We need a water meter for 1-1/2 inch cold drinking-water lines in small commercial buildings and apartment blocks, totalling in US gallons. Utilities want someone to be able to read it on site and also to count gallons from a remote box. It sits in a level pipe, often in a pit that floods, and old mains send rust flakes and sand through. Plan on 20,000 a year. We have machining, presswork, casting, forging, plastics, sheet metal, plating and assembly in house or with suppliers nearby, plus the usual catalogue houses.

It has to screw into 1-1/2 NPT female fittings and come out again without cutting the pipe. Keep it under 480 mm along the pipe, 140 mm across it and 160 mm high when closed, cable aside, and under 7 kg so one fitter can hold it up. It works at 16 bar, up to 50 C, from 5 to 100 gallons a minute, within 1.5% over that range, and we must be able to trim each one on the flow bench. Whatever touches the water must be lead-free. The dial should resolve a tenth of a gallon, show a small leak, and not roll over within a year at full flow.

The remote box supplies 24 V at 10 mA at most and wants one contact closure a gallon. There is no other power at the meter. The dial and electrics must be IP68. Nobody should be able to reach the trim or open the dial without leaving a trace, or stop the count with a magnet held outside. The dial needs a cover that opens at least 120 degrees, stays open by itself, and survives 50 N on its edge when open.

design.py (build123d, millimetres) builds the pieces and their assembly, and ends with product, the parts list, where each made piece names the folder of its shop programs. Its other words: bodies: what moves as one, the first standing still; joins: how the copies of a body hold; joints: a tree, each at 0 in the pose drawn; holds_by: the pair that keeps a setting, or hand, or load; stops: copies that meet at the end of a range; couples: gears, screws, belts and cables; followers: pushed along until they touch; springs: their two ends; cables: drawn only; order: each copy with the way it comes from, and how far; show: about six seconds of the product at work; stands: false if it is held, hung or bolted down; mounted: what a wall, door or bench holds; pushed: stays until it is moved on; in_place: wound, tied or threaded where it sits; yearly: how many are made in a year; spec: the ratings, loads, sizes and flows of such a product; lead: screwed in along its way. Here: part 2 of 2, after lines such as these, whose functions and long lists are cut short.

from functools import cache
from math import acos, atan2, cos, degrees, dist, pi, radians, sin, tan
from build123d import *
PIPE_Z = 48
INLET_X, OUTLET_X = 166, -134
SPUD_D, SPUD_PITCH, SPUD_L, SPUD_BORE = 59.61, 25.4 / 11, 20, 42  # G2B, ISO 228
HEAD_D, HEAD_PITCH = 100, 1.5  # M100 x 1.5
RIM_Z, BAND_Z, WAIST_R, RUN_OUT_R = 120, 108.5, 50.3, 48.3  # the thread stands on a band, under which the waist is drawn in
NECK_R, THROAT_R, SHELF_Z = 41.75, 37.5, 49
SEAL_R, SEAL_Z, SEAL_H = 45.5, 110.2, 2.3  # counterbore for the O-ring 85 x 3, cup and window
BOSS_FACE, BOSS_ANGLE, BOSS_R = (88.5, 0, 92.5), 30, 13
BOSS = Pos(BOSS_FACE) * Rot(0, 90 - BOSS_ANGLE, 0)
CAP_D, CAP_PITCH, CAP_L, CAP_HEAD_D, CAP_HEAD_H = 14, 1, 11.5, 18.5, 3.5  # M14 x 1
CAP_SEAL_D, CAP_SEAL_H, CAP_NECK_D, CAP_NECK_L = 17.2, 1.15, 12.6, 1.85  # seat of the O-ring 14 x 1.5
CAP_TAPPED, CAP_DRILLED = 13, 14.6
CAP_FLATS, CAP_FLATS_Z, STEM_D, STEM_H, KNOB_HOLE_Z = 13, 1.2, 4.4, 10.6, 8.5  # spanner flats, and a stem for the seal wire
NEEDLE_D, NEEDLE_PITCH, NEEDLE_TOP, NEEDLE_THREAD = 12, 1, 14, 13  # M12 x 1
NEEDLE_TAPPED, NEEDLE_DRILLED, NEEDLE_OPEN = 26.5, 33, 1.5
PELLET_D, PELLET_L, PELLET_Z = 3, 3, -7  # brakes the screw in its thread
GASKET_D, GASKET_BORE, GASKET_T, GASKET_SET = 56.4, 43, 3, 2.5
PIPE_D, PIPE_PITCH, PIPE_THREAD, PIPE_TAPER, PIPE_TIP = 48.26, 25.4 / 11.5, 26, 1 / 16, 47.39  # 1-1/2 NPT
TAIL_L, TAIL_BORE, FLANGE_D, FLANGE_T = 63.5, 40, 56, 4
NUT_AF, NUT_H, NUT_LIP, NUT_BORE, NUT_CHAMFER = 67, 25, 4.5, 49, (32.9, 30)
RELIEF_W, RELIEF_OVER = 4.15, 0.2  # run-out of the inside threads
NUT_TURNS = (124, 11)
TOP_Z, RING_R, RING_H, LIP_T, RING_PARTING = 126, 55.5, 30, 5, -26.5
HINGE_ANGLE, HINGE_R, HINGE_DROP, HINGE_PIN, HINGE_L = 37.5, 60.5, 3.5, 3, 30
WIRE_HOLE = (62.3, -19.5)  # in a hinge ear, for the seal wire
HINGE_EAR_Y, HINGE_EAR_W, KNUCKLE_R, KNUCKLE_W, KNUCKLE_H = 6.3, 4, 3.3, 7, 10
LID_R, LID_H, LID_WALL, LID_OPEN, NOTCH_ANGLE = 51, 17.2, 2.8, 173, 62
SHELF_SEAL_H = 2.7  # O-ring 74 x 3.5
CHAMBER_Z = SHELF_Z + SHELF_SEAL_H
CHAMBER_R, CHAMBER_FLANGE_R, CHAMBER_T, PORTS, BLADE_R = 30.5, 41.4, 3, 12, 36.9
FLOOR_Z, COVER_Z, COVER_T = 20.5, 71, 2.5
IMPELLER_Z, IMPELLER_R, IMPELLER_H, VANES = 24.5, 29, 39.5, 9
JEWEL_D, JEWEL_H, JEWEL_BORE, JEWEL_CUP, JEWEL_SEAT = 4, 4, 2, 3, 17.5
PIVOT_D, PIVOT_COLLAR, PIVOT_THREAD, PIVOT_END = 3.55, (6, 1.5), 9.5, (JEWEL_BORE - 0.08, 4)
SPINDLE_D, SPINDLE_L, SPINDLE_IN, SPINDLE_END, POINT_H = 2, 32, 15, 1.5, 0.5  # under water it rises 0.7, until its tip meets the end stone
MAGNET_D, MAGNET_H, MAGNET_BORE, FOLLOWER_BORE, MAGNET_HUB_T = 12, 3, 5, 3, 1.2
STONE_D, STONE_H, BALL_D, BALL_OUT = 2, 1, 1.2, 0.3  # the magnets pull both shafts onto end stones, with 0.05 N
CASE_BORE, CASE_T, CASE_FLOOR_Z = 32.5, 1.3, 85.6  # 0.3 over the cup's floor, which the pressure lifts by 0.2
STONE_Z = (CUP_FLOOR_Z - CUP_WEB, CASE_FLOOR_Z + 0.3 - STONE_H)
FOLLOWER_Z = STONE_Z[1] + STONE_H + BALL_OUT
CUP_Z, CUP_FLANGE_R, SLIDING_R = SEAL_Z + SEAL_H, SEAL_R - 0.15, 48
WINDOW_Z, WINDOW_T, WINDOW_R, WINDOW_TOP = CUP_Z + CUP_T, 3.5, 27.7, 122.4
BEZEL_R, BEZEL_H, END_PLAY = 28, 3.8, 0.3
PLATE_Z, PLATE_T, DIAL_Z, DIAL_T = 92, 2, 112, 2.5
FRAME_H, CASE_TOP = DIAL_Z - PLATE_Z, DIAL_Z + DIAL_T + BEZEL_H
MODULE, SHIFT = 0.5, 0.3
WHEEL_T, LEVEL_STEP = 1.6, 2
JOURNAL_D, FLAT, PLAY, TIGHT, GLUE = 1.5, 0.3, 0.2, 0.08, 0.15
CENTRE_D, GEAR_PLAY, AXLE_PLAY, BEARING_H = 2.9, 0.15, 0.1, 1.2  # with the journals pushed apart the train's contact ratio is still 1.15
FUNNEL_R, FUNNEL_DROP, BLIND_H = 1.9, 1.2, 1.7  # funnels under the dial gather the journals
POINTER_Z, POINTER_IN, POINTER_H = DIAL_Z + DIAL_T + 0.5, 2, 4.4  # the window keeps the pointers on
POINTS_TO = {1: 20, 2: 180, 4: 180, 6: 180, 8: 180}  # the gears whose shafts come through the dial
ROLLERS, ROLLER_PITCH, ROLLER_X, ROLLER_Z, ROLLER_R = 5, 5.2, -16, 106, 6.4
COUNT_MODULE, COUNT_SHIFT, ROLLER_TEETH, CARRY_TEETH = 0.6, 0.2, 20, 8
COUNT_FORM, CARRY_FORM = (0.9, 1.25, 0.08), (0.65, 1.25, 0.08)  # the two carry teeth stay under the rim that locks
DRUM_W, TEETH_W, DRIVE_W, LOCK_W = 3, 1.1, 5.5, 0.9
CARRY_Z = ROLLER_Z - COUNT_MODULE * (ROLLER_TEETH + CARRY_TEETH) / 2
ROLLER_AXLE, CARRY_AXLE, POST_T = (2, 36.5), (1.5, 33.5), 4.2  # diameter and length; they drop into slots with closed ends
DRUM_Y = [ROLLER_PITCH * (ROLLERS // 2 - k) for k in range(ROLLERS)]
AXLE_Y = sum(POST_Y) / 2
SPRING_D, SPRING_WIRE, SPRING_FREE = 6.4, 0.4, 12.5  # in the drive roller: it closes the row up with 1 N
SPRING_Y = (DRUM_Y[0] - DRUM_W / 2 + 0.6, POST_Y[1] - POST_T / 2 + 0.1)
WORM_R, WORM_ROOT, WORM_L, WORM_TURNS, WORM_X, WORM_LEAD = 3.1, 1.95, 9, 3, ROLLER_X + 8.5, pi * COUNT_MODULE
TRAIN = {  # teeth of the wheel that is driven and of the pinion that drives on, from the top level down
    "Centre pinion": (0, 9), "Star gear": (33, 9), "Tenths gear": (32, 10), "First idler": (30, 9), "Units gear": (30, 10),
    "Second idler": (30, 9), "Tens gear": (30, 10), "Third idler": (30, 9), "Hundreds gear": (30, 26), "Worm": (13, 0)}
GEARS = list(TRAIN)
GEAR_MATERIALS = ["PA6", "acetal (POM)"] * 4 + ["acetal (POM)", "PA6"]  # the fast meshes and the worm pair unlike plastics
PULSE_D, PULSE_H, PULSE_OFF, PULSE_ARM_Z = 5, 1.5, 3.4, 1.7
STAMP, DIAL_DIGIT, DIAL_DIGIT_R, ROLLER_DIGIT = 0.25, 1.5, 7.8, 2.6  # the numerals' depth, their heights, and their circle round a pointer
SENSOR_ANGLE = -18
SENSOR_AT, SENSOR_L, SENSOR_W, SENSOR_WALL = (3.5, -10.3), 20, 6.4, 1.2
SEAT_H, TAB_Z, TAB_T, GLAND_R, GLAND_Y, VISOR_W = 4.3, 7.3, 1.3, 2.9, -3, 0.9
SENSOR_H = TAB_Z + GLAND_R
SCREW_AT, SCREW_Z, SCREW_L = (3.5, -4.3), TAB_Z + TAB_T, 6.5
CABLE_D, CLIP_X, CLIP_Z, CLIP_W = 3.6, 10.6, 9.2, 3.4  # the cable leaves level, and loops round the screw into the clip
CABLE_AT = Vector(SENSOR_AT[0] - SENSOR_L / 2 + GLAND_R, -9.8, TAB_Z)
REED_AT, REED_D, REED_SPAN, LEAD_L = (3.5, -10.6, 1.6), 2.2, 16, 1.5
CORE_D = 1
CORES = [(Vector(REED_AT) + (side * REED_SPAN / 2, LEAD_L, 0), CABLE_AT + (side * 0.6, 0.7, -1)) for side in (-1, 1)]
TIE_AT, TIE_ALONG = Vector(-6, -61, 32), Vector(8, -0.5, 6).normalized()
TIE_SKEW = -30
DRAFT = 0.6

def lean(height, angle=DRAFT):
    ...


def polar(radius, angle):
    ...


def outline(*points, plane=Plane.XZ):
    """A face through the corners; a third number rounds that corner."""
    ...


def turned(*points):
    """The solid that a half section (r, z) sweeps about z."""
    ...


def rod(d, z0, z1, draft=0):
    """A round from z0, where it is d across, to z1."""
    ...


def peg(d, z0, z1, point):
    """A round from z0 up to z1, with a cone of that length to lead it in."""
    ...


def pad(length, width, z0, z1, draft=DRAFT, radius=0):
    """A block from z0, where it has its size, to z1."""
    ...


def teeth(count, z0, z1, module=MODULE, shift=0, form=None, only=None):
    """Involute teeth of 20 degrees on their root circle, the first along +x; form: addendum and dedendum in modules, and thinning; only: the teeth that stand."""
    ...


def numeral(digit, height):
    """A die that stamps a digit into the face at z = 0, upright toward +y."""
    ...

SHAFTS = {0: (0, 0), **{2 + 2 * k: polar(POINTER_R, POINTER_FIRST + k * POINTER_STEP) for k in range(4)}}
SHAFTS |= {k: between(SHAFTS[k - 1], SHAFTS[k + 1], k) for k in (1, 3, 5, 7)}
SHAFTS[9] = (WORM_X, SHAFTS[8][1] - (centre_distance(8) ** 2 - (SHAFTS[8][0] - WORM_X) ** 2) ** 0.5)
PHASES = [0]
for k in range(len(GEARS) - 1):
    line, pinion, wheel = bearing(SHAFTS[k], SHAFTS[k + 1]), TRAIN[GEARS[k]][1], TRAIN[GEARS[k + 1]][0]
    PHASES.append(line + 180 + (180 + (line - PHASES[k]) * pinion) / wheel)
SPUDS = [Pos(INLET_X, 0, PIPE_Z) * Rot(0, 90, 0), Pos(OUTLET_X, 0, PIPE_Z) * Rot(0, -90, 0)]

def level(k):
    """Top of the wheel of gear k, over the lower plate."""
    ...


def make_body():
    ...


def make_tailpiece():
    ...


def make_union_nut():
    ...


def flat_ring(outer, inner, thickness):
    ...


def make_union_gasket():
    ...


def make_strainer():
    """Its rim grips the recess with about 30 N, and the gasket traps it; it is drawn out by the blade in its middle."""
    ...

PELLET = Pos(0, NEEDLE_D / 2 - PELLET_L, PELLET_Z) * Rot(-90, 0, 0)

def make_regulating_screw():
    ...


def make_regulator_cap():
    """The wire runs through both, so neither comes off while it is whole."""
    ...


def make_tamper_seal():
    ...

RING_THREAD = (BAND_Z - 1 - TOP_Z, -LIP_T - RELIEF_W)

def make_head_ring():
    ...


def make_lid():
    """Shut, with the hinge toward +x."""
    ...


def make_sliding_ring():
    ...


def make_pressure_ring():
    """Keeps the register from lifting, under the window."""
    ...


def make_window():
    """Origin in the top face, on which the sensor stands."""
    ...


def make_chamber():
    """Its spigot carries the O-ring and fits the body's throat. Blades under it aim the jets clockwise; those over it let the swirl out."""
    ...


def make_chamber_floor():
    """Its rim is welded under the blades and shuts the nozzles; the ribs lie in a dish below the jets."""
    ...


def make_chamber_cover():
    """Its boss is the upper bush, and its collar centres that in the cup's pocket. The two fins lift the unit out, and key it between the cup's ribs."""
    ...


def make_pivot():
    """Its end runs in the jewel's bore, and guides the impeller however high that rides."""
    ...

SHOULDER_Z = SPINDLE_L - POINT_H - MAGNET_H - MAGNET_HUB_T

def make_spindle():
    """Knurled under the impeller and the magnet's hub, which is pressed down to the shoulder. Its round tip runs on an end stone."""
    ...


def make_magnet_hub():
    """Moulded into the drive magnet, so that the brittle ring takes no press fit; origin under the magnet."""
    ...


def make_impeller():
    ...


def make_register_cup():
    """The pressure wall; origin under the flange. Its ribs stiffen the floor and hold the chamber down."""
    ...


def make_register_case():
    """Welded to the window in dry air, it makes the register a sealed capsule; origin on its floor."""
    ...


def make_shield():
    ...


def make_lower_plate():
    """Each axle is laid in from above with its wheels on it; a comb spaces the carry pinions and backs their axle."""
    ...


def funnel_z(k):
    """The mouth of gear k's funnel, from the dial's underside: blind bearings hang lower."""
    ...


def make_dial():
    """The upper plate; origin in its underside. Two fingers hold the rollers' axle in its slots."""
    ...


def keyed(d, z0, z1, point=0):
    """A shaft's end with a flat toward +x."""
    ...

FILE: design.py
def gear(k):
    """Wheel, pinion under it and shaft in one; origin on the lower plate. Its upper shoulder is a cone, END_PLAY under the dial's funnel."""
    (wheel, pinion), top = TRAIN[GEARS[k]], level(k)
    past = -END_PLAY if GEARS[k] == "Third idler" else 0.2  # it stays over the large pinion of the hundreds gear
    low = level(k + 1) - WHEEL_T - past if pinion else top - WHEEL_T
    hub = JOURNAL_D + 0.8
    shoulder = FRAME_H + funnel_z(k) + FUNNEL_R - hub / 2 - END_PLAY
    with BuildPart() as part:
        add(teeth(wheel, top - WHEEL_T, top, shift=-SHIFT if wheel > 20 else 0))
        if pinion:
            add(teeth(pinion, low, top - WHEEL_T, shift=SHIFT if pinion < 20 else 0))
        add([rod(hub, BEARING_H + 0.1, low, -DRAFT), rod(JOURNAL_D, BEARING_H + 0.1, END_PLAY - PLATE_T)])
        add([rod(hub, shoulder, top, -DRAFT), rod(hub, shoulder, shoulder + (hub - JOURNAL_D) / 2, 45)])
        if k in POINTS_TO:
            add(rod(JOURNAL_D, shoulder, POINTER_Z - PLATE_Z))
            add(Pos(0, 0, POINTER_Z - PLATE_Z) * keyed(JOURNAL_D, 0, POINTER_IN, 0.4), rotation=(0, 0, POINTS_TO[k] - PHASES[k]))
        else:
            add(peg(JOURNAL_D, shoulder, FRAME_H + BLIND_H - END_PLAY, 0.4))
    return part.part


def make_centre_pinion():
    """The ball in its foot stands on an end stone, which takes the magnets' pull; origin on the lower plate."""
    low, top, seat = level(1) - WHEEL_T - 0.4, level(1) - 0.1, FOLLOWER_Z - PLATE_Z
    with BuildPart() as pinion:
        add(teeth(TRAIN["Centre pinion"][1], low, top, shift=SHIFT))
        add([peg(JOURNAL_D, top, FRAME_H + DIAL_T - 0.1, 0.4), rod(CENTRE_D, BEARING_H + 0.5, low, -DRAFT)])
        add([rod(CENTRE_D, BEARING_H + 0.5, seat + MAGNET_H, DRAFT), keyed(FOLLOWER_BORE - PLAY, seat + MAGNET_H, seat)])
        add(rod(BALL_D - TIGHT, seat, seat + BALL_D - BALL_OUT), mode=Mode.SUBTRACT)
    return pinion.part


def make_star_gear():
    return gear(1)


def make_tenths_gear():
    return gear(2)


def make_first_idler():
    return gear(3)


def make_units_gear():
    return gear(4)


def make_second_idler():
    return gear(5)


def make_tens_gear():
    return gear(6)


def make_third_idler():
    return gear(7)


def make_hundreds_gear():
    return gear(8)


def make_worm():  # single start, right-handed
    middle = ROLLER_Z - PLATE_Z
    start = middle - WORM_LEAD * (WORM_TURNS // 2 + (0.5 - PHASES[9] / 360) % 1)
    half = lambda r: 0.17 + lean(WORM_R - r, 20)
    section = outline(*[(r, start + side * half(r)) for r, side in ((WORM_ROOT - 0.1, -1), (WORM_R, -1), (WORM_R, 1), (WORM_ROOT - 0.1, 1))])
    with BuildPart() as worm:
        add([gear(9), rod(2 * WORM_ROOT, middle - WORM_L / 2, middle + WORM_L / 2)])
        for k in range(WORM_TURNS):
            add(Pos(0, 0, k * WORM_LEAD) * Solid.sweep(section, Edge.make_helix(WORM_LEAD, WORM_LEAD, WORM_R, (0, 0, start)), is_frenet=True))
    return worm.part


def roller(teeth_width):
    """Origin on the drum's face that is driven. The far edge locks the carry pinion; its notch and two teeth turn it once a turn."""
    with BuildPart() as part:
        add([rod(2 * ROLLER_R, 0, DRUM_W - LOCK_W), teeth(ROLLER_TEETH, -teeth_width, 0, COUNT_MODULE, -COUNT_SHIFT, COUNT_FORM)])
        carry = teeth(ROLLER_TEETH, DRUM_W - LOCK_W, DRUM_W + LOCK_W, COUNT_MODULE, -COUNT_SHIFT, CARRY_FORM, only=(0, 1))
        lock = rod(2 * ROLLER_R, DRUM_W - LOCK_W, DRUM_W) - Solid.extrude(outline((0, 0), (8, 0), polar(8, 360 / ROLLER_TEETH), plane=Plane.XY), (0, 0, DRUM_W))
        add([carry, lock, rod(4.2, 0, ROLLER_PITCH - TEETH_W - 0.05)])
        add(turned((2.1, -teeth_width), (3.9, -teeth_width), (3.7, DRUM_W - 0.6), (2.3, DRUM_W - 0.6)), mode=Mode.SUBTRACT)
        with PolarLocations(ROLLER_R, 10, start_angle=180 / ROLLER_TEETH):
            add(pad(0.4, 0.5, 0, DRUM_W - LOCK_W, 0), mode=Mode.SUBTRACT)
        add([Rot(0, 0, 36 * digit - 153) * Pos(ROLLER_R, 0, (DRUM_W - LOCK_W) / 2) * Rot(0, 90, 0) * numeral(digit, ROLLER_DIGIT)
             for digit in range(10)], mode=Mode.SUBTRACT)  # 9 gives way to 0 while the carry teeth pass the pinion; as drawn, each roller shows 6
        add(rod(ROLLER_AXLE[0] + PLAY, ROLLER_PITCH - TEETH_W, -teeth_width, -DRAFT), mode=Mode.SUBTRACT)
    return part.part


def make_drive_roller():
    return roller(DRIVE_W)


def make_roller():
    return roller(TEETH_W)


def make_carry_pinion():  # every other tooth reaches over the drum
    with BuildPart() as pinion:
        add(teeth(CARRY_TEETH, 0, ROLLER_PITCH - DRUM_W - 0.3, COUNT_MODULE, COUNT_SHIFT, COUNT_FORM))
        add(teeth(CARRY_TEETH, 0.05 - LOCK_W, 0, COUNT_MODULE, COUNT_SHIFT, COUNT_FORM, only=range(1, CARRY_TEETH, 2)))
        add(rod(CARRY_AXLE[0] + PLAY, -2, 3), mode=Mode.SUBTRACT)
    return pinion.part


def make_roller_spring():
    return flat_ring(SPRING_D, SPRING_D - 2 * SPRING_WIRE, SPRING_Y[1] - SPRING_Y[0])


def make_roller_axle():
    return pin(*ROLLER_AXLE)


def make_carry_axle():
    return pin(*CARRY_AXLE)


def make_pointer():
    with BuildPart() as pointer:
        with BuildSketch():
            Circle(2.9)
            Polygon((0, -2.4), (6.2, -0.3), (6.2, 0.3), (0, 2.4), align=None)
        extrude(amount=1.4)
        add(rod(3.4, 1.4, POINTER_H, 3))
        add(keyed(JOURNAL_D - TIGHT, 0, POINTER_IN), mode=Mode.SUBTRACT)
    return pointer.part


def make_pulse_pointer():
    """Its arm carries the magnet over the leak star, and past the reed switch once a turn."""
    with BuildPart() as pointer:
        with BuildSketch(Plane.XY.offset(PULSE_ARM_Z)):
            Polygon((-2.5, -3.2), (4.8, -0.3), (4.8, 0.3), (-2.5, 3.2), align=None)
        extrude(amount=1.4)
        add(rod(3.6, PULSE_ARM_Z, 0, 3))
        with Locations((-PULSE_OFF, 0)):
            add(rod(PULSE_D + 2.2, PULSE_ARM_Z, POINTER_H, 1))
            add(rod(PULSE_D + GLUE, POINTER_H, POINTER_H - PULSE_H), mode=Mode.SUBTRACT)
        add(keyed(JOURNAL_D - TIGHT, 0, POINTER_IN), mode=Mode.SUBTRACT)
    return pointer.part


def make_leak_star():
    with BuildPart() as star:
        with BuildSketch():
            Circle(4.5)
            with PolarLocations(4, 4, start_angle=45):
                Rectangle(3, 1.4, mode=Mode.SUBTRACT)
        extrude(amount=1.4)
        add(rod(3.4, 1.4, POINTER_H, 3))
        add(keyed(JOURNAL_D - TIGHT, 0, POINTER_IN), mode=Mode.SUBTRACT)
    return star.part


# ---- Sensor

def sensor_room():
    """Potted mouth up, with the reed lying in two saddles; the cores pass behind them."""
    length, width = SENSOR_L - 2 * SENSOR_WALL - 0.2, SENSOR_W - 2 * SENSOR_WALL - 0.2
    with BuildPart() as room:
        with Locations(SENSOR_AT):
            add([pad(length, width, 0, 5.5, 1), Pos(-2.5, 0) * pad(length - 5, width, 0, SENSOR_H - 1.7, 1)])
        saddle = Pos(0, -0.7) * pad(1.2, 3, SENSOR_H - 1.7, REED_AT[2] + 0.4) - Pos(0, 0, REED_AT[2]) * Rot(0, 90, 0) * rod(REED_D, -1, 1)
        with Locations(*[(REED_AT[0] + x, REED_AT[1]) for x in (-2.5, 2.5)]):
            add(saddle, mode=Mode.SUBTRACT)
    return room.part


def gland_hole(reach=0):
    return Pos(CABLE_AT) * Rot(-90, 0, 0) * rod(CABLE_D + PLAY, 0, GLAND_Y - CABLE_AT.Y + reach)


def sensor_top(right, y0, y1, less=0):
    """The housing over its parting line, round at the gland's side."""
    left, top = SENSOR_AT[0] - SENSOR_L / 2 + less, SENSOR_H - less
    return Pos(0, y0) * Solid.extrude(outline((left, TAB_Z), (right, TAB_Z), (right, top), (left, top, GLAND_R - less - 0.1)), (0, y1 - y0, 0))


def under_visor():
    front = SENSOR_AT[1] - SENSOR_W / 2
    return sensor_top(CLIP_X, front - VISOR_W - 1, front, 1)

def make_sensor_housing():
    front, back = SENSOR_AT[1] - SENSOR_W / 2, SENSOR_AT[1] + SENSOR_W / 2
    with BuildPart() as housing:
        with Locations(SENSOR_AT):
            add(pad(SENSOR_L, SENSOR_W, TAB_Z, 0, 1))
        add([sensor_top(SENSOR_AT[0] + SENSOR_L / 2, front, back), sensor_top(CLIP_X - CLIP_W / 2, front - VISOR_W, front) - under_visor()])
        add(Pos(CABLE_AT.X, back - 0.5, TAB_Z) * Rot(-90, 0, 0) * rod(2 * GLAND_R - 0.1, 0, GLAND_Y - back + 0.5))
        with Locations(SCREW_AT):
            add(Pos(0, -0.5) * pad(7, 6, TAB_Z, SCREW_Z, 1, 0.6))
            wing = outline((-3.3, 0), (1.8, 0), (1.8, 1.8), (0.8, GLAND_R), (-3.3, GLAND_R), plane=Plane.YZ.shift_origin((0, 0, TAB_Z)))
            add([Pos(x, 0) * Solid.extrude(wing, (1.1, 0, 0)) for x in (-3.6, 2.5)])
            add(rod(2.4, TAB_Z, SENSOR_H), mode=Mode.SUBTRACT)
        add([sensor_room(), gland_hole()], mode=Mode.SUBTRACT)
        r = CLIP_W / 2
        clip = outline((CLIP_X - r, SENSOR_H), (CLIP_X - r, TAB_Z + 0.1, r - 0.1), (CLIP_X + r, TAB_Z + 0.1, r - 0.1), (CLIP_X + r, SENSOR_H))
        extrude(clip, 20, both=True, mode=Mode.SUBTRACT)
    return housing.part


# ---- Bought parts

def make_reed_switch():
    with BuildPart() as reed:
        Cylinder(REED_D / 2, 10, rotation=(0, 90, 0))
        Box(REED_SPAN, 0.5, 0.5)
        with Locations(*[(side * REED_SPAN / 2, (LEAD_L - 0.25) / 2) for side in (-1, 1)]):
            Box(0.5, LEAD_L + 0.25, 0.5)
    return reed.part


def make_potting():
    cores = [Solid.make_cylinder(CORE_D / 2, (b - a).length + 0.4, Plane(a, z_dir=b - a).offset(-0.4)) for a, b in CORES]
    with BuildPart() as resin:
        add(sensor_room())
        add([Pos(REED_AT) * make_reed_switch(), gland_hole(), *cores], mode=Mode.SUBTRACT)
    return resin.part


def make_cable_tie():
    with BuildPart() as tie:
        with BuildSketch():
            SlotOverall(25, 15)
            SlotOverall(23, 13, mode=Mode.SUBTRACT)
        extrude(amount=1.25, both=True)
        with Locations(Pos(5, 0) * Rot(0, 0, -35) * Pos(0, 8.3)):
            Box(4.5, 3.6, 4.4)
    return tie.part


def make_locking_pellet():
    """As the body's thread presses it, in the screw's own axes. The thread bites 0.5 deep into it"""
    return (PELLET * rod(PELLET_D + TIGHT, 0, PELLET_L + 1)) & rod(NEEDLE_D + TIGHT, 0, -NEEDLE_THREAD)


def make_jewel():
    r = JEWEL_BORE / 2
    return turned((0, JEWEL_CUP), (r, JEWEL_CUP), (r, 0.3), (r + 0.3, 0), (JEWEL_D / 2, 0), (JEWEL_D / 2, JEWEL_H - 0.3), (JEWEL_D / 2 - 0.3, JEWEL_H), (0, JEWEL_H))


def make_end_stone():
    return pin(STONE_D, STONE_H)


def make_thrust_ball():
    with BuildPart() as ball:
        Sphere(BALL_D / 2)
    return ball.part


def make_drive_magnet():  # its flat and countersink lock it on the hub
    return rod(MAGNET_D, 0, MAGNET_H) - keyed(MAGNET_BORE, 0, MAGNET_H) - rod(MAGNET_BORE + 1.2, MAGNET_H, MAGNET_H - 1.2, 45)

def make_follower_magnet():
    return rod(MAGNET_D, 0, MAGNET_H) - keyed(FOLLOWER_BORE, 0, MAGNET_H)


def pin(d, length):
    with BuildPart() as part:
        add(rod(d, 0, length))
        chamfer(part.edges().filter_by(GeomType.CIRCLE), d / 10)
    return part.part


def make_pulse_magnet():
    with BuildPart() as magnet:
        add(rod(PULSE_D, 0, PULSE_H))
        chamfer(magnet.edges().filter_by(GeomType.CIRCLE), 0.15)
    return magnet.part


def o_ring(bore, cord):
    with BuildPart() as ring:
        Torus((bore + cord) / 2, cord / 2)
    return ring.part


def make_pivot_nut():
    with BuildPart() as nut:
        with BuildSketch():
            RegularPolygon(3.5, 6, major_radius=False)
        extrude(amount=3.2)
        add(turned((0, 3.2), (3.3, 3.2), (2.8, 5), (0, 5)))
        add(rod(4, 0, 5), mode=Mode.SUBTRACT)
    return nut.part


def make_sensor_screw():
    with BuildPart() as screw:
        add(turned((0, -SCREW_L), (0.2, -SCREW_L), (1.1, 1.75 - SCREW_L), (1.1, 0), (2.1, 0), (2.1, 1.05), (1.4, 1.8), (0, 1.8)))
        with PolarLocations(0, 2, angular_range=180):
            add(pad(2.4, 0.55, 1.8, 0.8, 5), mode=Mode.SUBTRACT)
    return screw.part


HEAD = Pos(0, 0, TOP_Z) * Rot(0, 0, HINGE_ANGLE)
HINGE = HEAD * Pos(HINGE_R, 0, -HINGE_DROP)
SENSOR = Pos(0, 0, WINDOW_TOP) * Rot(0, 0, SENSOR_ANGLE)
TIE = Plane(TIE_AT, z_dir=TIE_ALONG, x_dir=TIE_ALONG.cross(Vector(0, 1, 0))).location


def shaft(k):
    return Pos(*SHAFTS[k], PLATE_Z) * Rot(0, 0, PHASES[k])


def hand(k):
    return Pos(*SHAFTS[k], POINTER_Z) * Rot(0, 0, POINTS_TO[k])


def counter(y, z, turn=0):
    return Pos(ROLLER_X, y, z) * Rot(90, 0, turn)


if __name__ == "__main__":
    tailpiece, nut, gasket = make_tailpiece(), make_union_nut(), make_union_gasket()
    number_roller, carry_pinion, pointer = make_roller(), make_carry_pinion(), make_pointer()
    nut_z = GASKET_SET + FLANGE_T + NUT_LIP - NUT_H
    spindle_z = IMPELLER_Z + IMPELLER_H - SPINDLE_IN
    magnet_z = spindle_z + SHOULDER_Z + MAGNET_HUB_T
    assembly = Compound(children=[
        Location() * make_body(),  # Body-1
        *[end * Pos(0, 0, (GASKET_SET - GASKET_T) / 2) * gasket for end in SPUDS],  # Union gasket
        *[end * Pos(0, 0, GASKET_SET) * tailpiece for end in SPUDS],  # Tailpiece
        *[end * Pos(0, 0, nut_z) * Rot(0, 0, turn) * nut for end, turn in zip(SPUDS, NUT_TURNS)],  # Union nut
        SPUDS[0] * make_strainer(),  # Strainer-1
        BOSS * Pos(0, 0, -NEEDLE_TOP) * make_regulating_screw(),  # Regulating screw-1
        BOSS * Pos(0, 0, -NEEDLE_TOP) * make_locking_pellet(),  # Locking pellet-1
        BOSS * Pos(0, 0, -CAP_SEAL_H / 2) * o_ring(14, 1.5),  # Cap O-ring-1
        BOSS * make_regulator_cap(),  # Regulator cap-1
        BOSS * make_tamper_seal(),  # Tamper seal-1
        Pos(0, 0, SHELF_Z + SHELF_SEAL_H / 2) * o_ring(74, 3.5),  # Chamber O-ring-1
        Pos(0, 0, CHAMBER_Z) * make_chamber(),  # Measuring chamber-1
        Pos(0, 0, FLOOR_Z) * make_chamber_floor(),  # Chamber floor-1
        Pos(0, 0, COVER_Z) * make_chamber_cover(),  # Chamber cover-1
        Pos(0, 0, FLOOR_Z) * make_pivot(),  # Pivot-1
        Pos(0, 0, FLOOR_Z - CHAMBER_T) * Rot(180, 0, 0) * make_pivot_nut(),  # Pivot nut-1
        Pos(0, 0, IMPELLER_Z) * make_impeller(),  # Impeller-1
        Pos(0, 0, IMPELLER_Z + JEWEL_SEAT) * make_jewel(),  # Jewel-1
        Pos(0, 0, spindle_z) * make_spindle(),  # Spindle-1
        Pos(0, 0, magnet_z) * make_drive_magnet(),  # Drive magnet-1
        Pos(0, 0, magnet_z) * make_magnet_hub(),  # Magnet hub-1
        *[Pos(0, 0, z) * make_end_stone() for z in STONE_Z],  # End stone
        Pos(0, 0, FOLLOWER_Z - BALL_OUT + BALL_D / 2) * make_thrust_ball(),  # Thrust ball-1
        Pos(0, 0, FOLLOWER_Z) * make_follower_magnet(),  # Follower magnet-1
        Pos(0, 0, SEAL_Z + SEAL_H / 2) * o_ring(85, 3),  # Body O-ring-1
        Pos(0, 0, CUP_Z) * make_register_cup(),  # Register cup-1
        Pos(0, 0, CASE_FLOOR_Z) * make_register_case(),  # Register case-1
        Pos(0, 0, CASE_FLOOR_Z) * make_shield(),  # Shield-1
        Pos(0, 0, PLATE_Z) * make_lower_plate(),  # Lower plate-1
        shaft(0) * make_centre_pinion(),  # Centre pinion-1
        shaft(1) * make_star_gear(),  # Star gear-1
        shaft(2) * make_tenths_gear(),  # Tenths gear-1
        shaft(3) * make_first_idler(),  # First idler-1
        shaft(4) * make_units_gear(),  # Units gear-1
        shaft(5) * make_second_idler(),  # Second idler-1
        shaft(6) * make_tens_gear(),  # Tens gear-1
        shaft(7) * make_third_idler(),  # Third idler-1
        shaft(8) * make_hundreds_gear(),  # Hundreds gear-1
        shaft(9) * make_worm(),  # Worm-1
        counter(DRUM_Y[0] + DRUM_W / 2, ROLLER_Z, 27) * make_drive_roller(),  # Drive roller-1
        *[counter(y + DRUM_W / 2, ROLLER_Z, 27) * number_roller for y in DRUM_Y[1:]],  # Roller
        *[counter(y - DRUM_W / 2 - 0.15, CARRY_Z) * carry_pinion for y in DRUM_Y[:-1]],  # Carry pinion
        counter(AXLE_Y + ROLLER_AXLE[1] / 2, ROLLER_Z) * make_roller_axle(),  # Roller axle-1
        counter(AXLE_Y + CARRY_AXLE[1] / 2, CARRY_Z) * make_carry_axle(),  # Carry axle-1
        counter(SPRING_Y[1], ROLLER_Z) * make_roller_spring(),  # Roller spring-1
        Pos(0, 0, DIAL_Z) * make_dial(),  # Dial-1
        hand(1) * make_leak_star(),  # Leak star-1
        hand(2) * make_pulse_pointer(),  # Pulse pointer-1
        hand(2) * Pos(-PULSE_OFF, 0, POINTER_H - PULSE_H) * make_pulse_magnet(),  # Pulse magnet-1
        *[hand(k) * pointer for k in (4, 6, 8)],  # Pointer
        Pos(0, 0, WINDOW_Z - 0.75) * o_ring(74, 2),  # Window O-ring-1
        Pos(0, 0, DIAL_Z + DIAL_T) * make_pressure_ring(),  # Pressure ring-1
        SENSOR * make_window(),  # Window-1
        Pos(0, 0, RIM_Z) * make_sliding_ring(),  # Sliding ring-1
        HEAD * make_head_ring(),  # Head ring-1
        HINGE * Rot(0, LID_OPEN, 0) * Pos(-HINGE_R, 0, HINGE_DROP) * make_lid(),  # Lid-1
        HINGE * Rot(90, 0, 0) * Pos(0, 0, -HINGE_L / 2) * pin(HINGE_PIN, HINGE_L),  # Hinge pin-1
        SENSOR * make_sensor_housing(),  # Sensor housing-1
        SENSOR * Pos(REED_AT) * make_reed_switch(),  # Reed switch-1
        SENSOR * make_potting(),  # Potting-1
        SENSOR * Pos(*SCREW_AT, SCREW_Z) * make_sensor_screw(),  # Sensor screw-1
        TIE * Rot(TIE_SKEW, 0, 0) * Pos(6, 0) * make_cable_tie(),  # Cable tie-1
    ])


def made(folder, material, finish, **more):
    return {"folder": folder, "material": material, "finish": finish, **more}


def bought(name, material=None, finish=None, **more):
    return {"bought": name, **({"material": material, "finish": finish} if material else {}), **more}


def thread(male, d, pitch, start, end, place=Location()):
    return {"male": male, "d": d, "pitch": pitch, "from": spot(place, 0, 0, start), "to": spot(place, 0, 0, end)}


def spot(place, *point):
    return list((place * Pos(*point)).position)


def way(place, *direction):
    return list(Vector(spot(place, *direction)) - place.position)


def put(*copies, side=(0, 0, 1), travel=40):
    return {"put": list(copies), "from": list(side), "travel": travel}


def hinge(name, at, axis=(0, 0, 1), **more):
    return {"name": name, "type": "hinge", "on": "frame", "moves": name, "at": list(at), "axis": list(axis), **more}


def cable(d, finish, *points):
    """At each point it runs along the circle through that point and its neighbours."""
    points = [Vector(p) for p in points]
    chords = [(b - a) / (b - a).length ** 2 for a, b in zip(points, points[1:])]
    ways = [(before + after).normalized() for before, after in zip(chords[:1] + chords, chords + chords[-1:])]
    return {"d": d, "finish": finish, "through": [["frame", list(p), list(along)] for p, along in zip(points, ways)]}


def tied(k):
    """The k-th of the cable's seven places in the tie."""
    return spot(TIE, *polar(CABLE_D + 0.1 if k else 0, 60 * k), 0)


LOOP_R = (CLIP_X - CABLE_AT.X) / 2
LOOP = [Vector(CLIP_X - LOOP_R, -0.5, TAB_Z + (CLIP_Z - TAB_Z) * k / 4) + polar(LOOP_R, 180 - 45 * k) for k in range(5)]
SHEATH = [  # from the clip on, through the lid's notch and round the coil, no bend is under three diameters
    *[spot(SENSOR, *p) for p in (CABLE_AT, CABLE_AT + (0, 7, 0), *LOOP, (CLIP_X, -3, CLIP_Z), (CLIP_X, -13, CLIP_Z))],
    (6, -30, 130.5), (7, -41, 130), (9, -59, 125.5), (7, -66, 117.5), (7, -68, 105), (10, -63, 84), (12, -56, 60), tied(5),
    (-32, -45, 8), (-44, -39, 4), (-68, -36, 4), (-88, -44, 3), (-99, -59, 2), (-100, -78, 2), (-84, -92, 2), (-66, -90, 2), (-46, -79, 4), (-22, -60, 4), tied(4),
    (23, -58, 58), (33, -57, 65), (60, -57, 70), (70, -54, 61), (67, -49, 43), (44, -50, 36), (28, -56, 41), tied(6),
    (-34, -49, 10), (-44, -43, 5), (-65, -40, 4), (-84, -52, 5), (-93, -69, 3), (-89, -94, 12), (-71, -94, 23), (-54, -83, 20), (-37, -66, 14), tied(2),
    (30, -65, 57), (47, -65, 63), (68, -62, 64), (79, -59, 53), (74, -50, 32), (42, -54, 29), (20, -63, 36), tied(3),
    (-45, -60, 10), (-70, -70, 10), (-91, -79, 8), (-98, -85, 11), (-101, -94, 16), (-96, -103, 31), (-68, -94, 40), (-50, -81, 35), tied(1),
    (21, -73, 62), (35, -75, 70), (57, -71, 71), (65, -68, 62), (63, -62, 48), (56, -60, 42), (25, -63, 41), tied(0),
    (-33, -71, 21), (-52, -80, 24), (-75, -85, 11), (-103, -91, 3), (-120, -89, 2)]
JOINTS = ["centre", *[name.lower() for name in GEARS[1:]]]
ON_SHAFT = {0: ["Follower magnet-1", "Thrust ball-1"], 1: ["Leak star-1"], 2: ["Pulse pointer-1", "Pulse magnet-1"], 4: ["Pointer-1"], 6: ["Pointer-2"], 8: ["Pointer-3"]}
WHEELS = ["Drive roller-1", *[f"Roller-{k}" for k in range(1, ROLLERS)]]
TURNS_A_GALLON = TRAIN["Star gear"][0] * TRAIN["Tenths gear"][0] / TRAIN["Centre pinion"][1] / TRAIN["Star gear"][1]
UP_BOSS = way(BOSS, 0, 0, 1)
NEEDLE_RANGE = [-360 * NEEDLE_OPEN / NEEDLE_PITCH, 360 * (NEEDLE_TOP - CAP_L) / NEEDLE_PITCH]  # from its seat to the cap
BRASS, ACETAL, EPDM, STAINLESS = "brass CW617N", "acetal (POM)", "rubber EPDM", "stainless steel 304"  # this brass is leaded: only for what stays dry
WET_BRONZE, WET_BRASS = "phosphor bronze", "brass C260"

product = {
    "name": "Multi-jet water meter, 1-1/2 inch, with pulse output",
    "yearly": 20000,
    "pieces": {
        "Body": made("body", WET_BRONZE, "brass", threads=[
            *[thread(True, SPUD_D, SPUD_PITCH, 0, -SPUD_L, end) for end in SPUDS], thread(True, HEAD_D, HEAD_PITCH, RIM_Z, BAND_Z),
            thread(False, CAP_D, CAP_PITCH, 0, -CAP_TAPPED, BOSS), thread(False, NEEDLE_D, NEEDLE_PITCH, -CAP_DRILLED, -NEEDLE_TAPPED, BOSS)]),
        "Tailpiece": made("tailpiece", WET_BRONZE, "brass", threads=[thread(True, PIPE_D, PIPE_PITCH, TAIL_L, TAIL_L - PIPE_THREAD)]),
        "Union nut": made("union_nut", BRASS, "brass", threads=[thread(False, SPUD_D, SPUD_PITCH, 0, NUT_H - NUT_LIP - RELIEF_W)]),
        "Union gasket": made("union_gasket", EPDM, "black rubber"),
        "Strainer": made("strainer", "PP", "white plastic"),
        "Regulating screw": made("regulating_screw", WET_BRASS, "brass", threads=[thread(True, NEEDLE_D, NEEDLE_PITCH, 0, -NEEDLE_THREAD)]),
        "Regulator cap": made("regulator_cap", WET_BRASS, "brass", threads=[thread(True, CAP_D, CAP_PITCH, -CAP_L, -CAP_NECK_L)]),
        "Tamper seal": made("tamper_seal", "PP", "black plastic"),
        "Measuring chamber": made("chamber", "ABS", "#3a6fc4 plastic"),
        "Chamber floor": made("chamber_floor", "ABS", "#3a6fc4 plastic"),

        "Chamber cover": made("chamber_cover", ACETAL, "white plastic"),
        "Pivot": made("pivot", "stainless steel 316", "stainless steel", threads=[thread(True, 4, 0.7, -PIVOT_THREAD, -1)]),
        "Spindle": made("spindle", STAINLESS, "stainless steel"),
        "Impeller": made("impeller", "PP", "white plastic"),
        "Magnet hub": made("magnet_hub", ACETAL, "white plastic"),
        "Register case": made("register_case", "PC", "clear"),
        "Register cup": made("register_cup", "PPS-GF40", "dark grey plastic"),
        "Shield": made("shield", "steel DC01", "zinc steel"),
        "Lower plate": made("lower_plate", ACETAL, "white plastic"),
        **{name: made(name.lower().replace(" ", "_"), material, "white plastic") for name, material in zip(GEARS, GEAR_MATERIALS)},
        "Drive roller": made("drive_roller", ACETAL, "white plastic"),
        "Roller": made("roller", ACETAL, "white plastic"),
        "Carry pinion": made("carry_pinion", "PA6", "black plastic"),
        **{name: made(name.lower().replace(" ", "_"), STAINLESS, "stainless steel") for name in ("Roller axle", "Carry axle", "Roller spring")},
        "Dial": made("dial", ACETAL, "white plastic"),
        "Leak star": made("leak_star", "PA6", "black plastic"),
        "Pulse pointer": made("pulse_pointer", "PA6", "#b8202c plastic"),
        "Pointer": made("pointer", "PA6", "#b8202c plastic"),
        "Pressure ring": made("pressure_ring", "ABS", "black plastic"),
        "Window": made("window", "PC", "clear"),
        "Sliding ring": made("sliding_ring", "PET", "grey plastic"),
        "Head ring": made("head_ring", BRASS, "brass", threads=[thread(False, HEAD_D, HEAD_PITCH, *RING_THREAD)]),
        "Lid": made("lid", "PC", "#1660c4 plastic"),
        "Sensor housing": made("sensor_housing", "ASA", "black plastic"),
        "Cap O-ring": bought("ORING 14x1.5", EPDM, "black rubber"),
        "Chamber O-ring": bought("ORING 74x3.5", EPDM, "black rubber"),
        "Body O-ring": bought("ORING 85x3", EPDM, "black rubber"),
        "Window O-ring": bought("ORING 74x2", EPDM, "black rubber"),
        "Locking pellet": bought("nylon thread-locking pellet 3 x 3", "PA6", "blue plastic", grams=0.03),
        "Pivot nut": bought("ISO10511 M4", STAINLESS, "stainless steel"),
        "Jewel": bought("sapphire cup jewel 4 x 4, bore 2 x 3", "sapphire", "clear", grams=0.16),
        "End stone": bought("sapphire end stone 2 x 1", "sapphire", "clear", grams=0.01),
        "Thrust ball": bought(f"stainless ball {BALL_D}, grade 100", "stainless steel 316", "stainless steel", grams=0.01),
        "Drive magnet": bought("four-pole ferrite ring magnet 12 x 5 x 3, D bore", "ferrite", "dark grey", grams=1.3),
        "Follower magnet": bought("four-pole ferrite ring magnet 12 x 3 x 3, D bore", "ferrite", "dark grey", grams=1.5),
        "Pulse magnet": bought(f"MAGNET {PULSE_D}x{PULSE_H}"),
        "Hinge pin": bought(f"ISO2338 {HINGE_PIN}x{HINGE_L}", STAINLESS, "stainless steel"),
        "Reed switch": bought("reed switch 2.2 x 10, normally open, 24 V 10 mA, closes at 3.5 mT, opens at 2 mT", "glass", "clear", grams=0.1),
        "Potting": bought("epoxy potting resin", "epoxy", "black plastic", grams=0.7),
        "Sensor screw": bought(f"TAPPING 2.2x{SCREW_L}", STAINLESS, "stainless steel"),
        "Cable tie": bought("cable tie 2.5 x 100", "PA6", "white plastic", grams=0.2),
    },
    "bodies": {
        "frame": ["Body-1"], "lid": ["Lid-1"], "regulator": ["Regulating screw-1", "Locking pellet-1"],
        "impeller": ["Impeller-1", "Jewel-1", "Spindle-1", "Drive magnet-1", "Magnet hub-1"],
        **{name: [f"{GEARS[k]}-1", *ON_SHAFT.get(k, [])] for k, name in enumerate(JOINTS)},
        **{f"roller {k + 1}": [wheel] for k, wheel in enumerate(WHEELS)},
        **{f"carry {k}": [f"Carry pinion-{k}"] for k in range(1, ROLLERS)},
    },

    "joins": [
        *[[a, b, "press"] for a, b in (
            ("Strainer-1", "Body-1"), ("Locking pellet-1", "Regulating screw-1"), ("Jewel-1", "Impeller-1"), ("Thrust ball-1", "Centre pinion-1"),
            ("Chamber cover-1", "Measuring chamber-1"), ("Leak star-1", "Star gear-1"), ("Pulse pointer-1", "Tenths gear-1"),
            ("Pointer-1", "Units gear-1"), ("Pointer-2", "Tens gear-1"), ("Pointer-3", "Hundreds gear-1"),
            ("Dial-1", "Lower plate-1"), ("Hinge pin-1", "Head ring-1"), ("Tamper seal-1", "Regulator cap-1"), ("Magnet hub-1", "Spindle-1"))],
        ["Impeller-1", "Spindle-1", "overmould"], ["Magnet hub-1", "Drive magnet-1", "overmould"],
        ["Chamber floor-1", "Measuring chamber-1", "weld"], ["Window-1", "Register case-1", "weld"],  # ultrasonic; the ridges that melt are left off
        ["End stone-1", "Register cup-1", "glue"],  # epoxy approved for drinking water, as the brittle wall takes no press fit; the spindle keeps the stone in its seat
        ["End stone-2", "Register case-1", "glue"], ["Follower magnet-1", "Centre pinion-1", "glue"], ["Pulse magnet-1", "Pulse pointer-1", "glue"],
        ["Potting-1", "Sensor housing-1", "glue"], ["Reed switch-1", "Potting-1", "glue"],  # cast in one pour, with the cores soldered to the reed
    ],
    "joints": [
        hinge("lid", HINGE.position, way(HINGE, 0, 1, 0), range=[-LID_OPEN, 0], holds_by="hand"),
        {"name": "regulator", "type": "screw", "on": "frame", "moves": "regulator", "at": list(BOSS_FACE), "axis": UP_BOSS, "pitch": NEEDLE_PITCH,
         "range": NEEDLE_RANGE, "holds_by": ["Locking pellet-1", "Body-1"]},
        hinge("impeller", (0, 0, IMPELLER_Z), (0, 0, -1), holds_by="load"),
        *[hinge(name, (*SHAFTS[k], PLATE_Z), (0, 0, -1)) for k, name in enumerate(JOINTS)],
        *[hinge(f"roller {k + 1}", (ROLLER_X, y, ROLLER_Z), (0, 1, 0)) for k, y in enumerate(DRUM_Y)],
        *[hinge(f"carry {k}", (ROLLER_X, DRUM_Y[k], CARRY_Z), (0, 1, 0)) for k in range(1, ROLLERS)],
    ],
    "stops": [
        {"joint": "lid", "at": 0, "between": ["Lid-1", "Head ring-1"]}, {"joint": "lid", "at": -LID_OPEN, "between": ["Lid-1", "Head ring-1"]},
        {"joint": "regulator", "at": NEEDLE_RANGE[0], "between": ["Regulating screw-1", "Body-1"]},
        {"joint": "regulator", "at": NEEDLE_RANGE[1], "between": ["Regulating screw-1", "Regulator cap-1"]},
    ],
    "couples": [
        {"follows": "centre", "drive": "impeller", "ratio": 1, "between": ["Follower magnet-1", "Drive magnet-1"]},
        *[{"follows": JOINTS[k + 1], "drive": JOINTS[k], "ratio": -TRAIN[GEARS[k]][1] / TRAIN[GEARS[k + 1]][0],
           "between": [f"{GEARS[k + 1]}-1", f"{GEARS[k]}-1"]} for k in range(len(GEARS) - 1)],
        {"follows": "roller 1", "drive": "worm", "ratio": -1 / ROLLER_TEETH, "between": ["Drive roller-1", "Worm-1"]},
    ],
    "followers": [follower for k in range(1, ROLLERS) for follower in (
        {"joint": f"carry {k}", "between": [f"Carry pinion-{k}", WHEELS[k - 1]], "pushed": True},
        {"joint": f"roller {k + 1}", "between": [WHEELS[k], f"Carry pinion-{k}"], "pushed": True})],
    "springs": [{"copy": "Roller spring-1", "from": ["frame", [ROLLER_X, SPRING_Y[1], ROLLER_Z]], "to": ["roller 1", [ROLLER_X, SPRING_Y[0], ROLLER_Z]]}],
    "cables": [
        cable(CABLE_D, "#8d8d80 plastic", *SHEATH),
        *[cable(CORE_D, f"{colour} plastic", *[spot(SENSOR, *end) for end in core]) for colour, core in zip(("red", "black"), CORES)],
        cable(CORE_D, "red plastic", (-119, -88.5, 2.3), (-127, -85, 2), (-133, -79, 1.5)),
        cable(CORE_D, "black plastic", (-119, -89.5, 1.7), (-128, -86, 1), (-134, -81, 1)),
        cable(0.7, "stainless steel", *[spot(BOSS, *p) for p in ((0, -3, KNOB_HOLE_Z), (0, 3.5, KNOB_HOLE_Z), (-5, 9, 7), (-9, 14, -3))],
              *[spot(HEAD, WIRE_HOLE[0], -HINGE_EAR_Y + y, WIRE_HOLE[1]) for y in (-6, 0, 3)]),  # the seal wire is a twisted, crimped loop
        cable(0.6, "tin", (-133, -79, 1.5), (-138, -76, 1)),
        cable(0.6, "tin", (-134, -81, 1), (-139, -78, 1)),
    ],
    "order": [
        put("Body-1"),
        {"group": "measuring unit", "steps": [
            put("Measuring chamber-1"), put("Chamber floor-1", side=(0, 0, -1)), put("Chamber O-ring-1", side=(0, 0, -1)), put("Pivot-1", travel=70), put("Pivot nut-1", side=(0, 0, -1)),
            {"group": "rotor", "steps": [  # impeller and hub are moulded onto spindle and magnet
                put("Spindle-1"), put("Impeller-1", side=(0, 0, -1)), put("Chamber cover-1"),
                {"group": "magnet", "steps": [put("Drive magnet-1"), put("Magnet hub-1", side=(0, 0, -1))]},
                put("@magnet"), put("Jewel-1", side=(0, 0, -1))]},  # the hub is pressed on against an anvil in the empty jewel seat
            put("@rotor", travel=55)]},
        put("@measuring unit", travel=115), put("Body O-ring-1"),
        {"group": "cup", "steps": [put("Register cup-1"), put("End stone-1", side=(0, 0, -1))]}, put("@cup", travel=50),
        {"group": "register", "steps": [
            put("Register case-1"), put("End stone-2"), put("Shield-1"),
            {"group": "works", "steps": [
                put("Lower plate-1"),
                {"group": "carries", "steps": [put("Carry axle-1"), put(*[f"Carry pinion-{k}" for k in range(1, ROLLERS)], side=(0, -1, 0))]}, put("@carries"),
                {"group": "rollers", "steps": [put("Roller axle-1"), *[put(name, side=(0, -1, 0)) for name in ("Roller spring-1", *WHEELS)]]}, put("@rollers"),
                {"put": ["Worm-1"], "path": [[0, 0, 3.3], [4, 0, 0], [0, 0, 30]], "lead": WORM_LEAD, "at": [*SHAFTS[9], PLATE_Z]},
                {"group": "centre", "steps": [put("Centre pinion-1"), put("Thrust ball-1", side=(0, 0, -1))]}, put("@centre"), put("Follower magnet-1", side=(0, 0, -1)),
                {"put": ["Hundreds gear-1"], "path": [[0, 0, 3.3], [3, 0, 0], [0, 0, 30]]}, *[put(f"{name}-1") for name in GEARS[-3:0:-1]],
                put("Dial-1"), put("Leak star-1"), put("Pulse pointer-1", "Pointer-1", "Pointer-2", "Pointer-3"), put("Pulse magnet-1")]},
            put("@works"), put("Pressure ring-1"), put("Window-1")]},
        put("Window O-ring-1"), put("@register", travel=45), put("Sliding ring-1"), put("Head ring-1"),
        {"group": "regulator", "steps": [put("Regulating screw-1"), put("Locking pellet-1", side=(0, 1, 0), travel=10)]}, put("@regulator", side=UP_BOSS),
        {"group": "cap", "steps": [put("Regulator cap-1"), put("Cap O-ring-1", side=way(BOSS, 0, 0, -1))]}, put("@cap", side=UP_BOSS), put("Tamper seal-1", side=UP_BOSS),
        put("Lid-1"), put("Hinge pin-1", side=way(HINGE, 0, 1, 0)),
        {"group": "sensor", "steps": [put("Sensor housing-1"), put("Reed switch-1", side=(0, 0, -1)), {"put": ["Potting-1"], "in_place": "poured"}]},
        put("@sensor"), put("Sensor screw-1"), put("Strainer-1", side=(1, 0, 0), travel=50),
        *[put(f"{name}-{k}", side=(side, 0, 0), travel=90) for k, side in ((1, 1), (2, -1)) for name in ("Union gasket", "Tailpiece", "Union nut")],
        {"put": ["Cable tie-1"], "in_place": "tied"},
    ],
    "show": [
        {"move": {"lid": -LID_OPEN}, "seconds": 1}, {"move": {"lid": 0}, "seconds": 1},
        {"move": {"impeller": 2 * 360 * TURNS_A_GALLON}, "seconds": 5, "steady": True},
    ],
    "stands": False, "mounted": ["Tailpiece-1", "Tailpiece-2"],
    "spec": {
        "size": [432, None, None], "grams": 5000, "ip": 68,
        "mates": [["Tailpiece-1", "1-1/2 NPT"], ["Tailpiece-2", "1-1/2 NPT"]],
        "loads": [{"in": "Body-1", "bar": 16}, {"joint": "lid", "newtons": 50}],
        "flows": [{"of": "water", "bar": 16, "in": [INLET_X + TAIL_L, 0, PIPE_Z], "out": [OUTLET_X - TAIL_L, 0, PIPE_Z]}],
    },
}
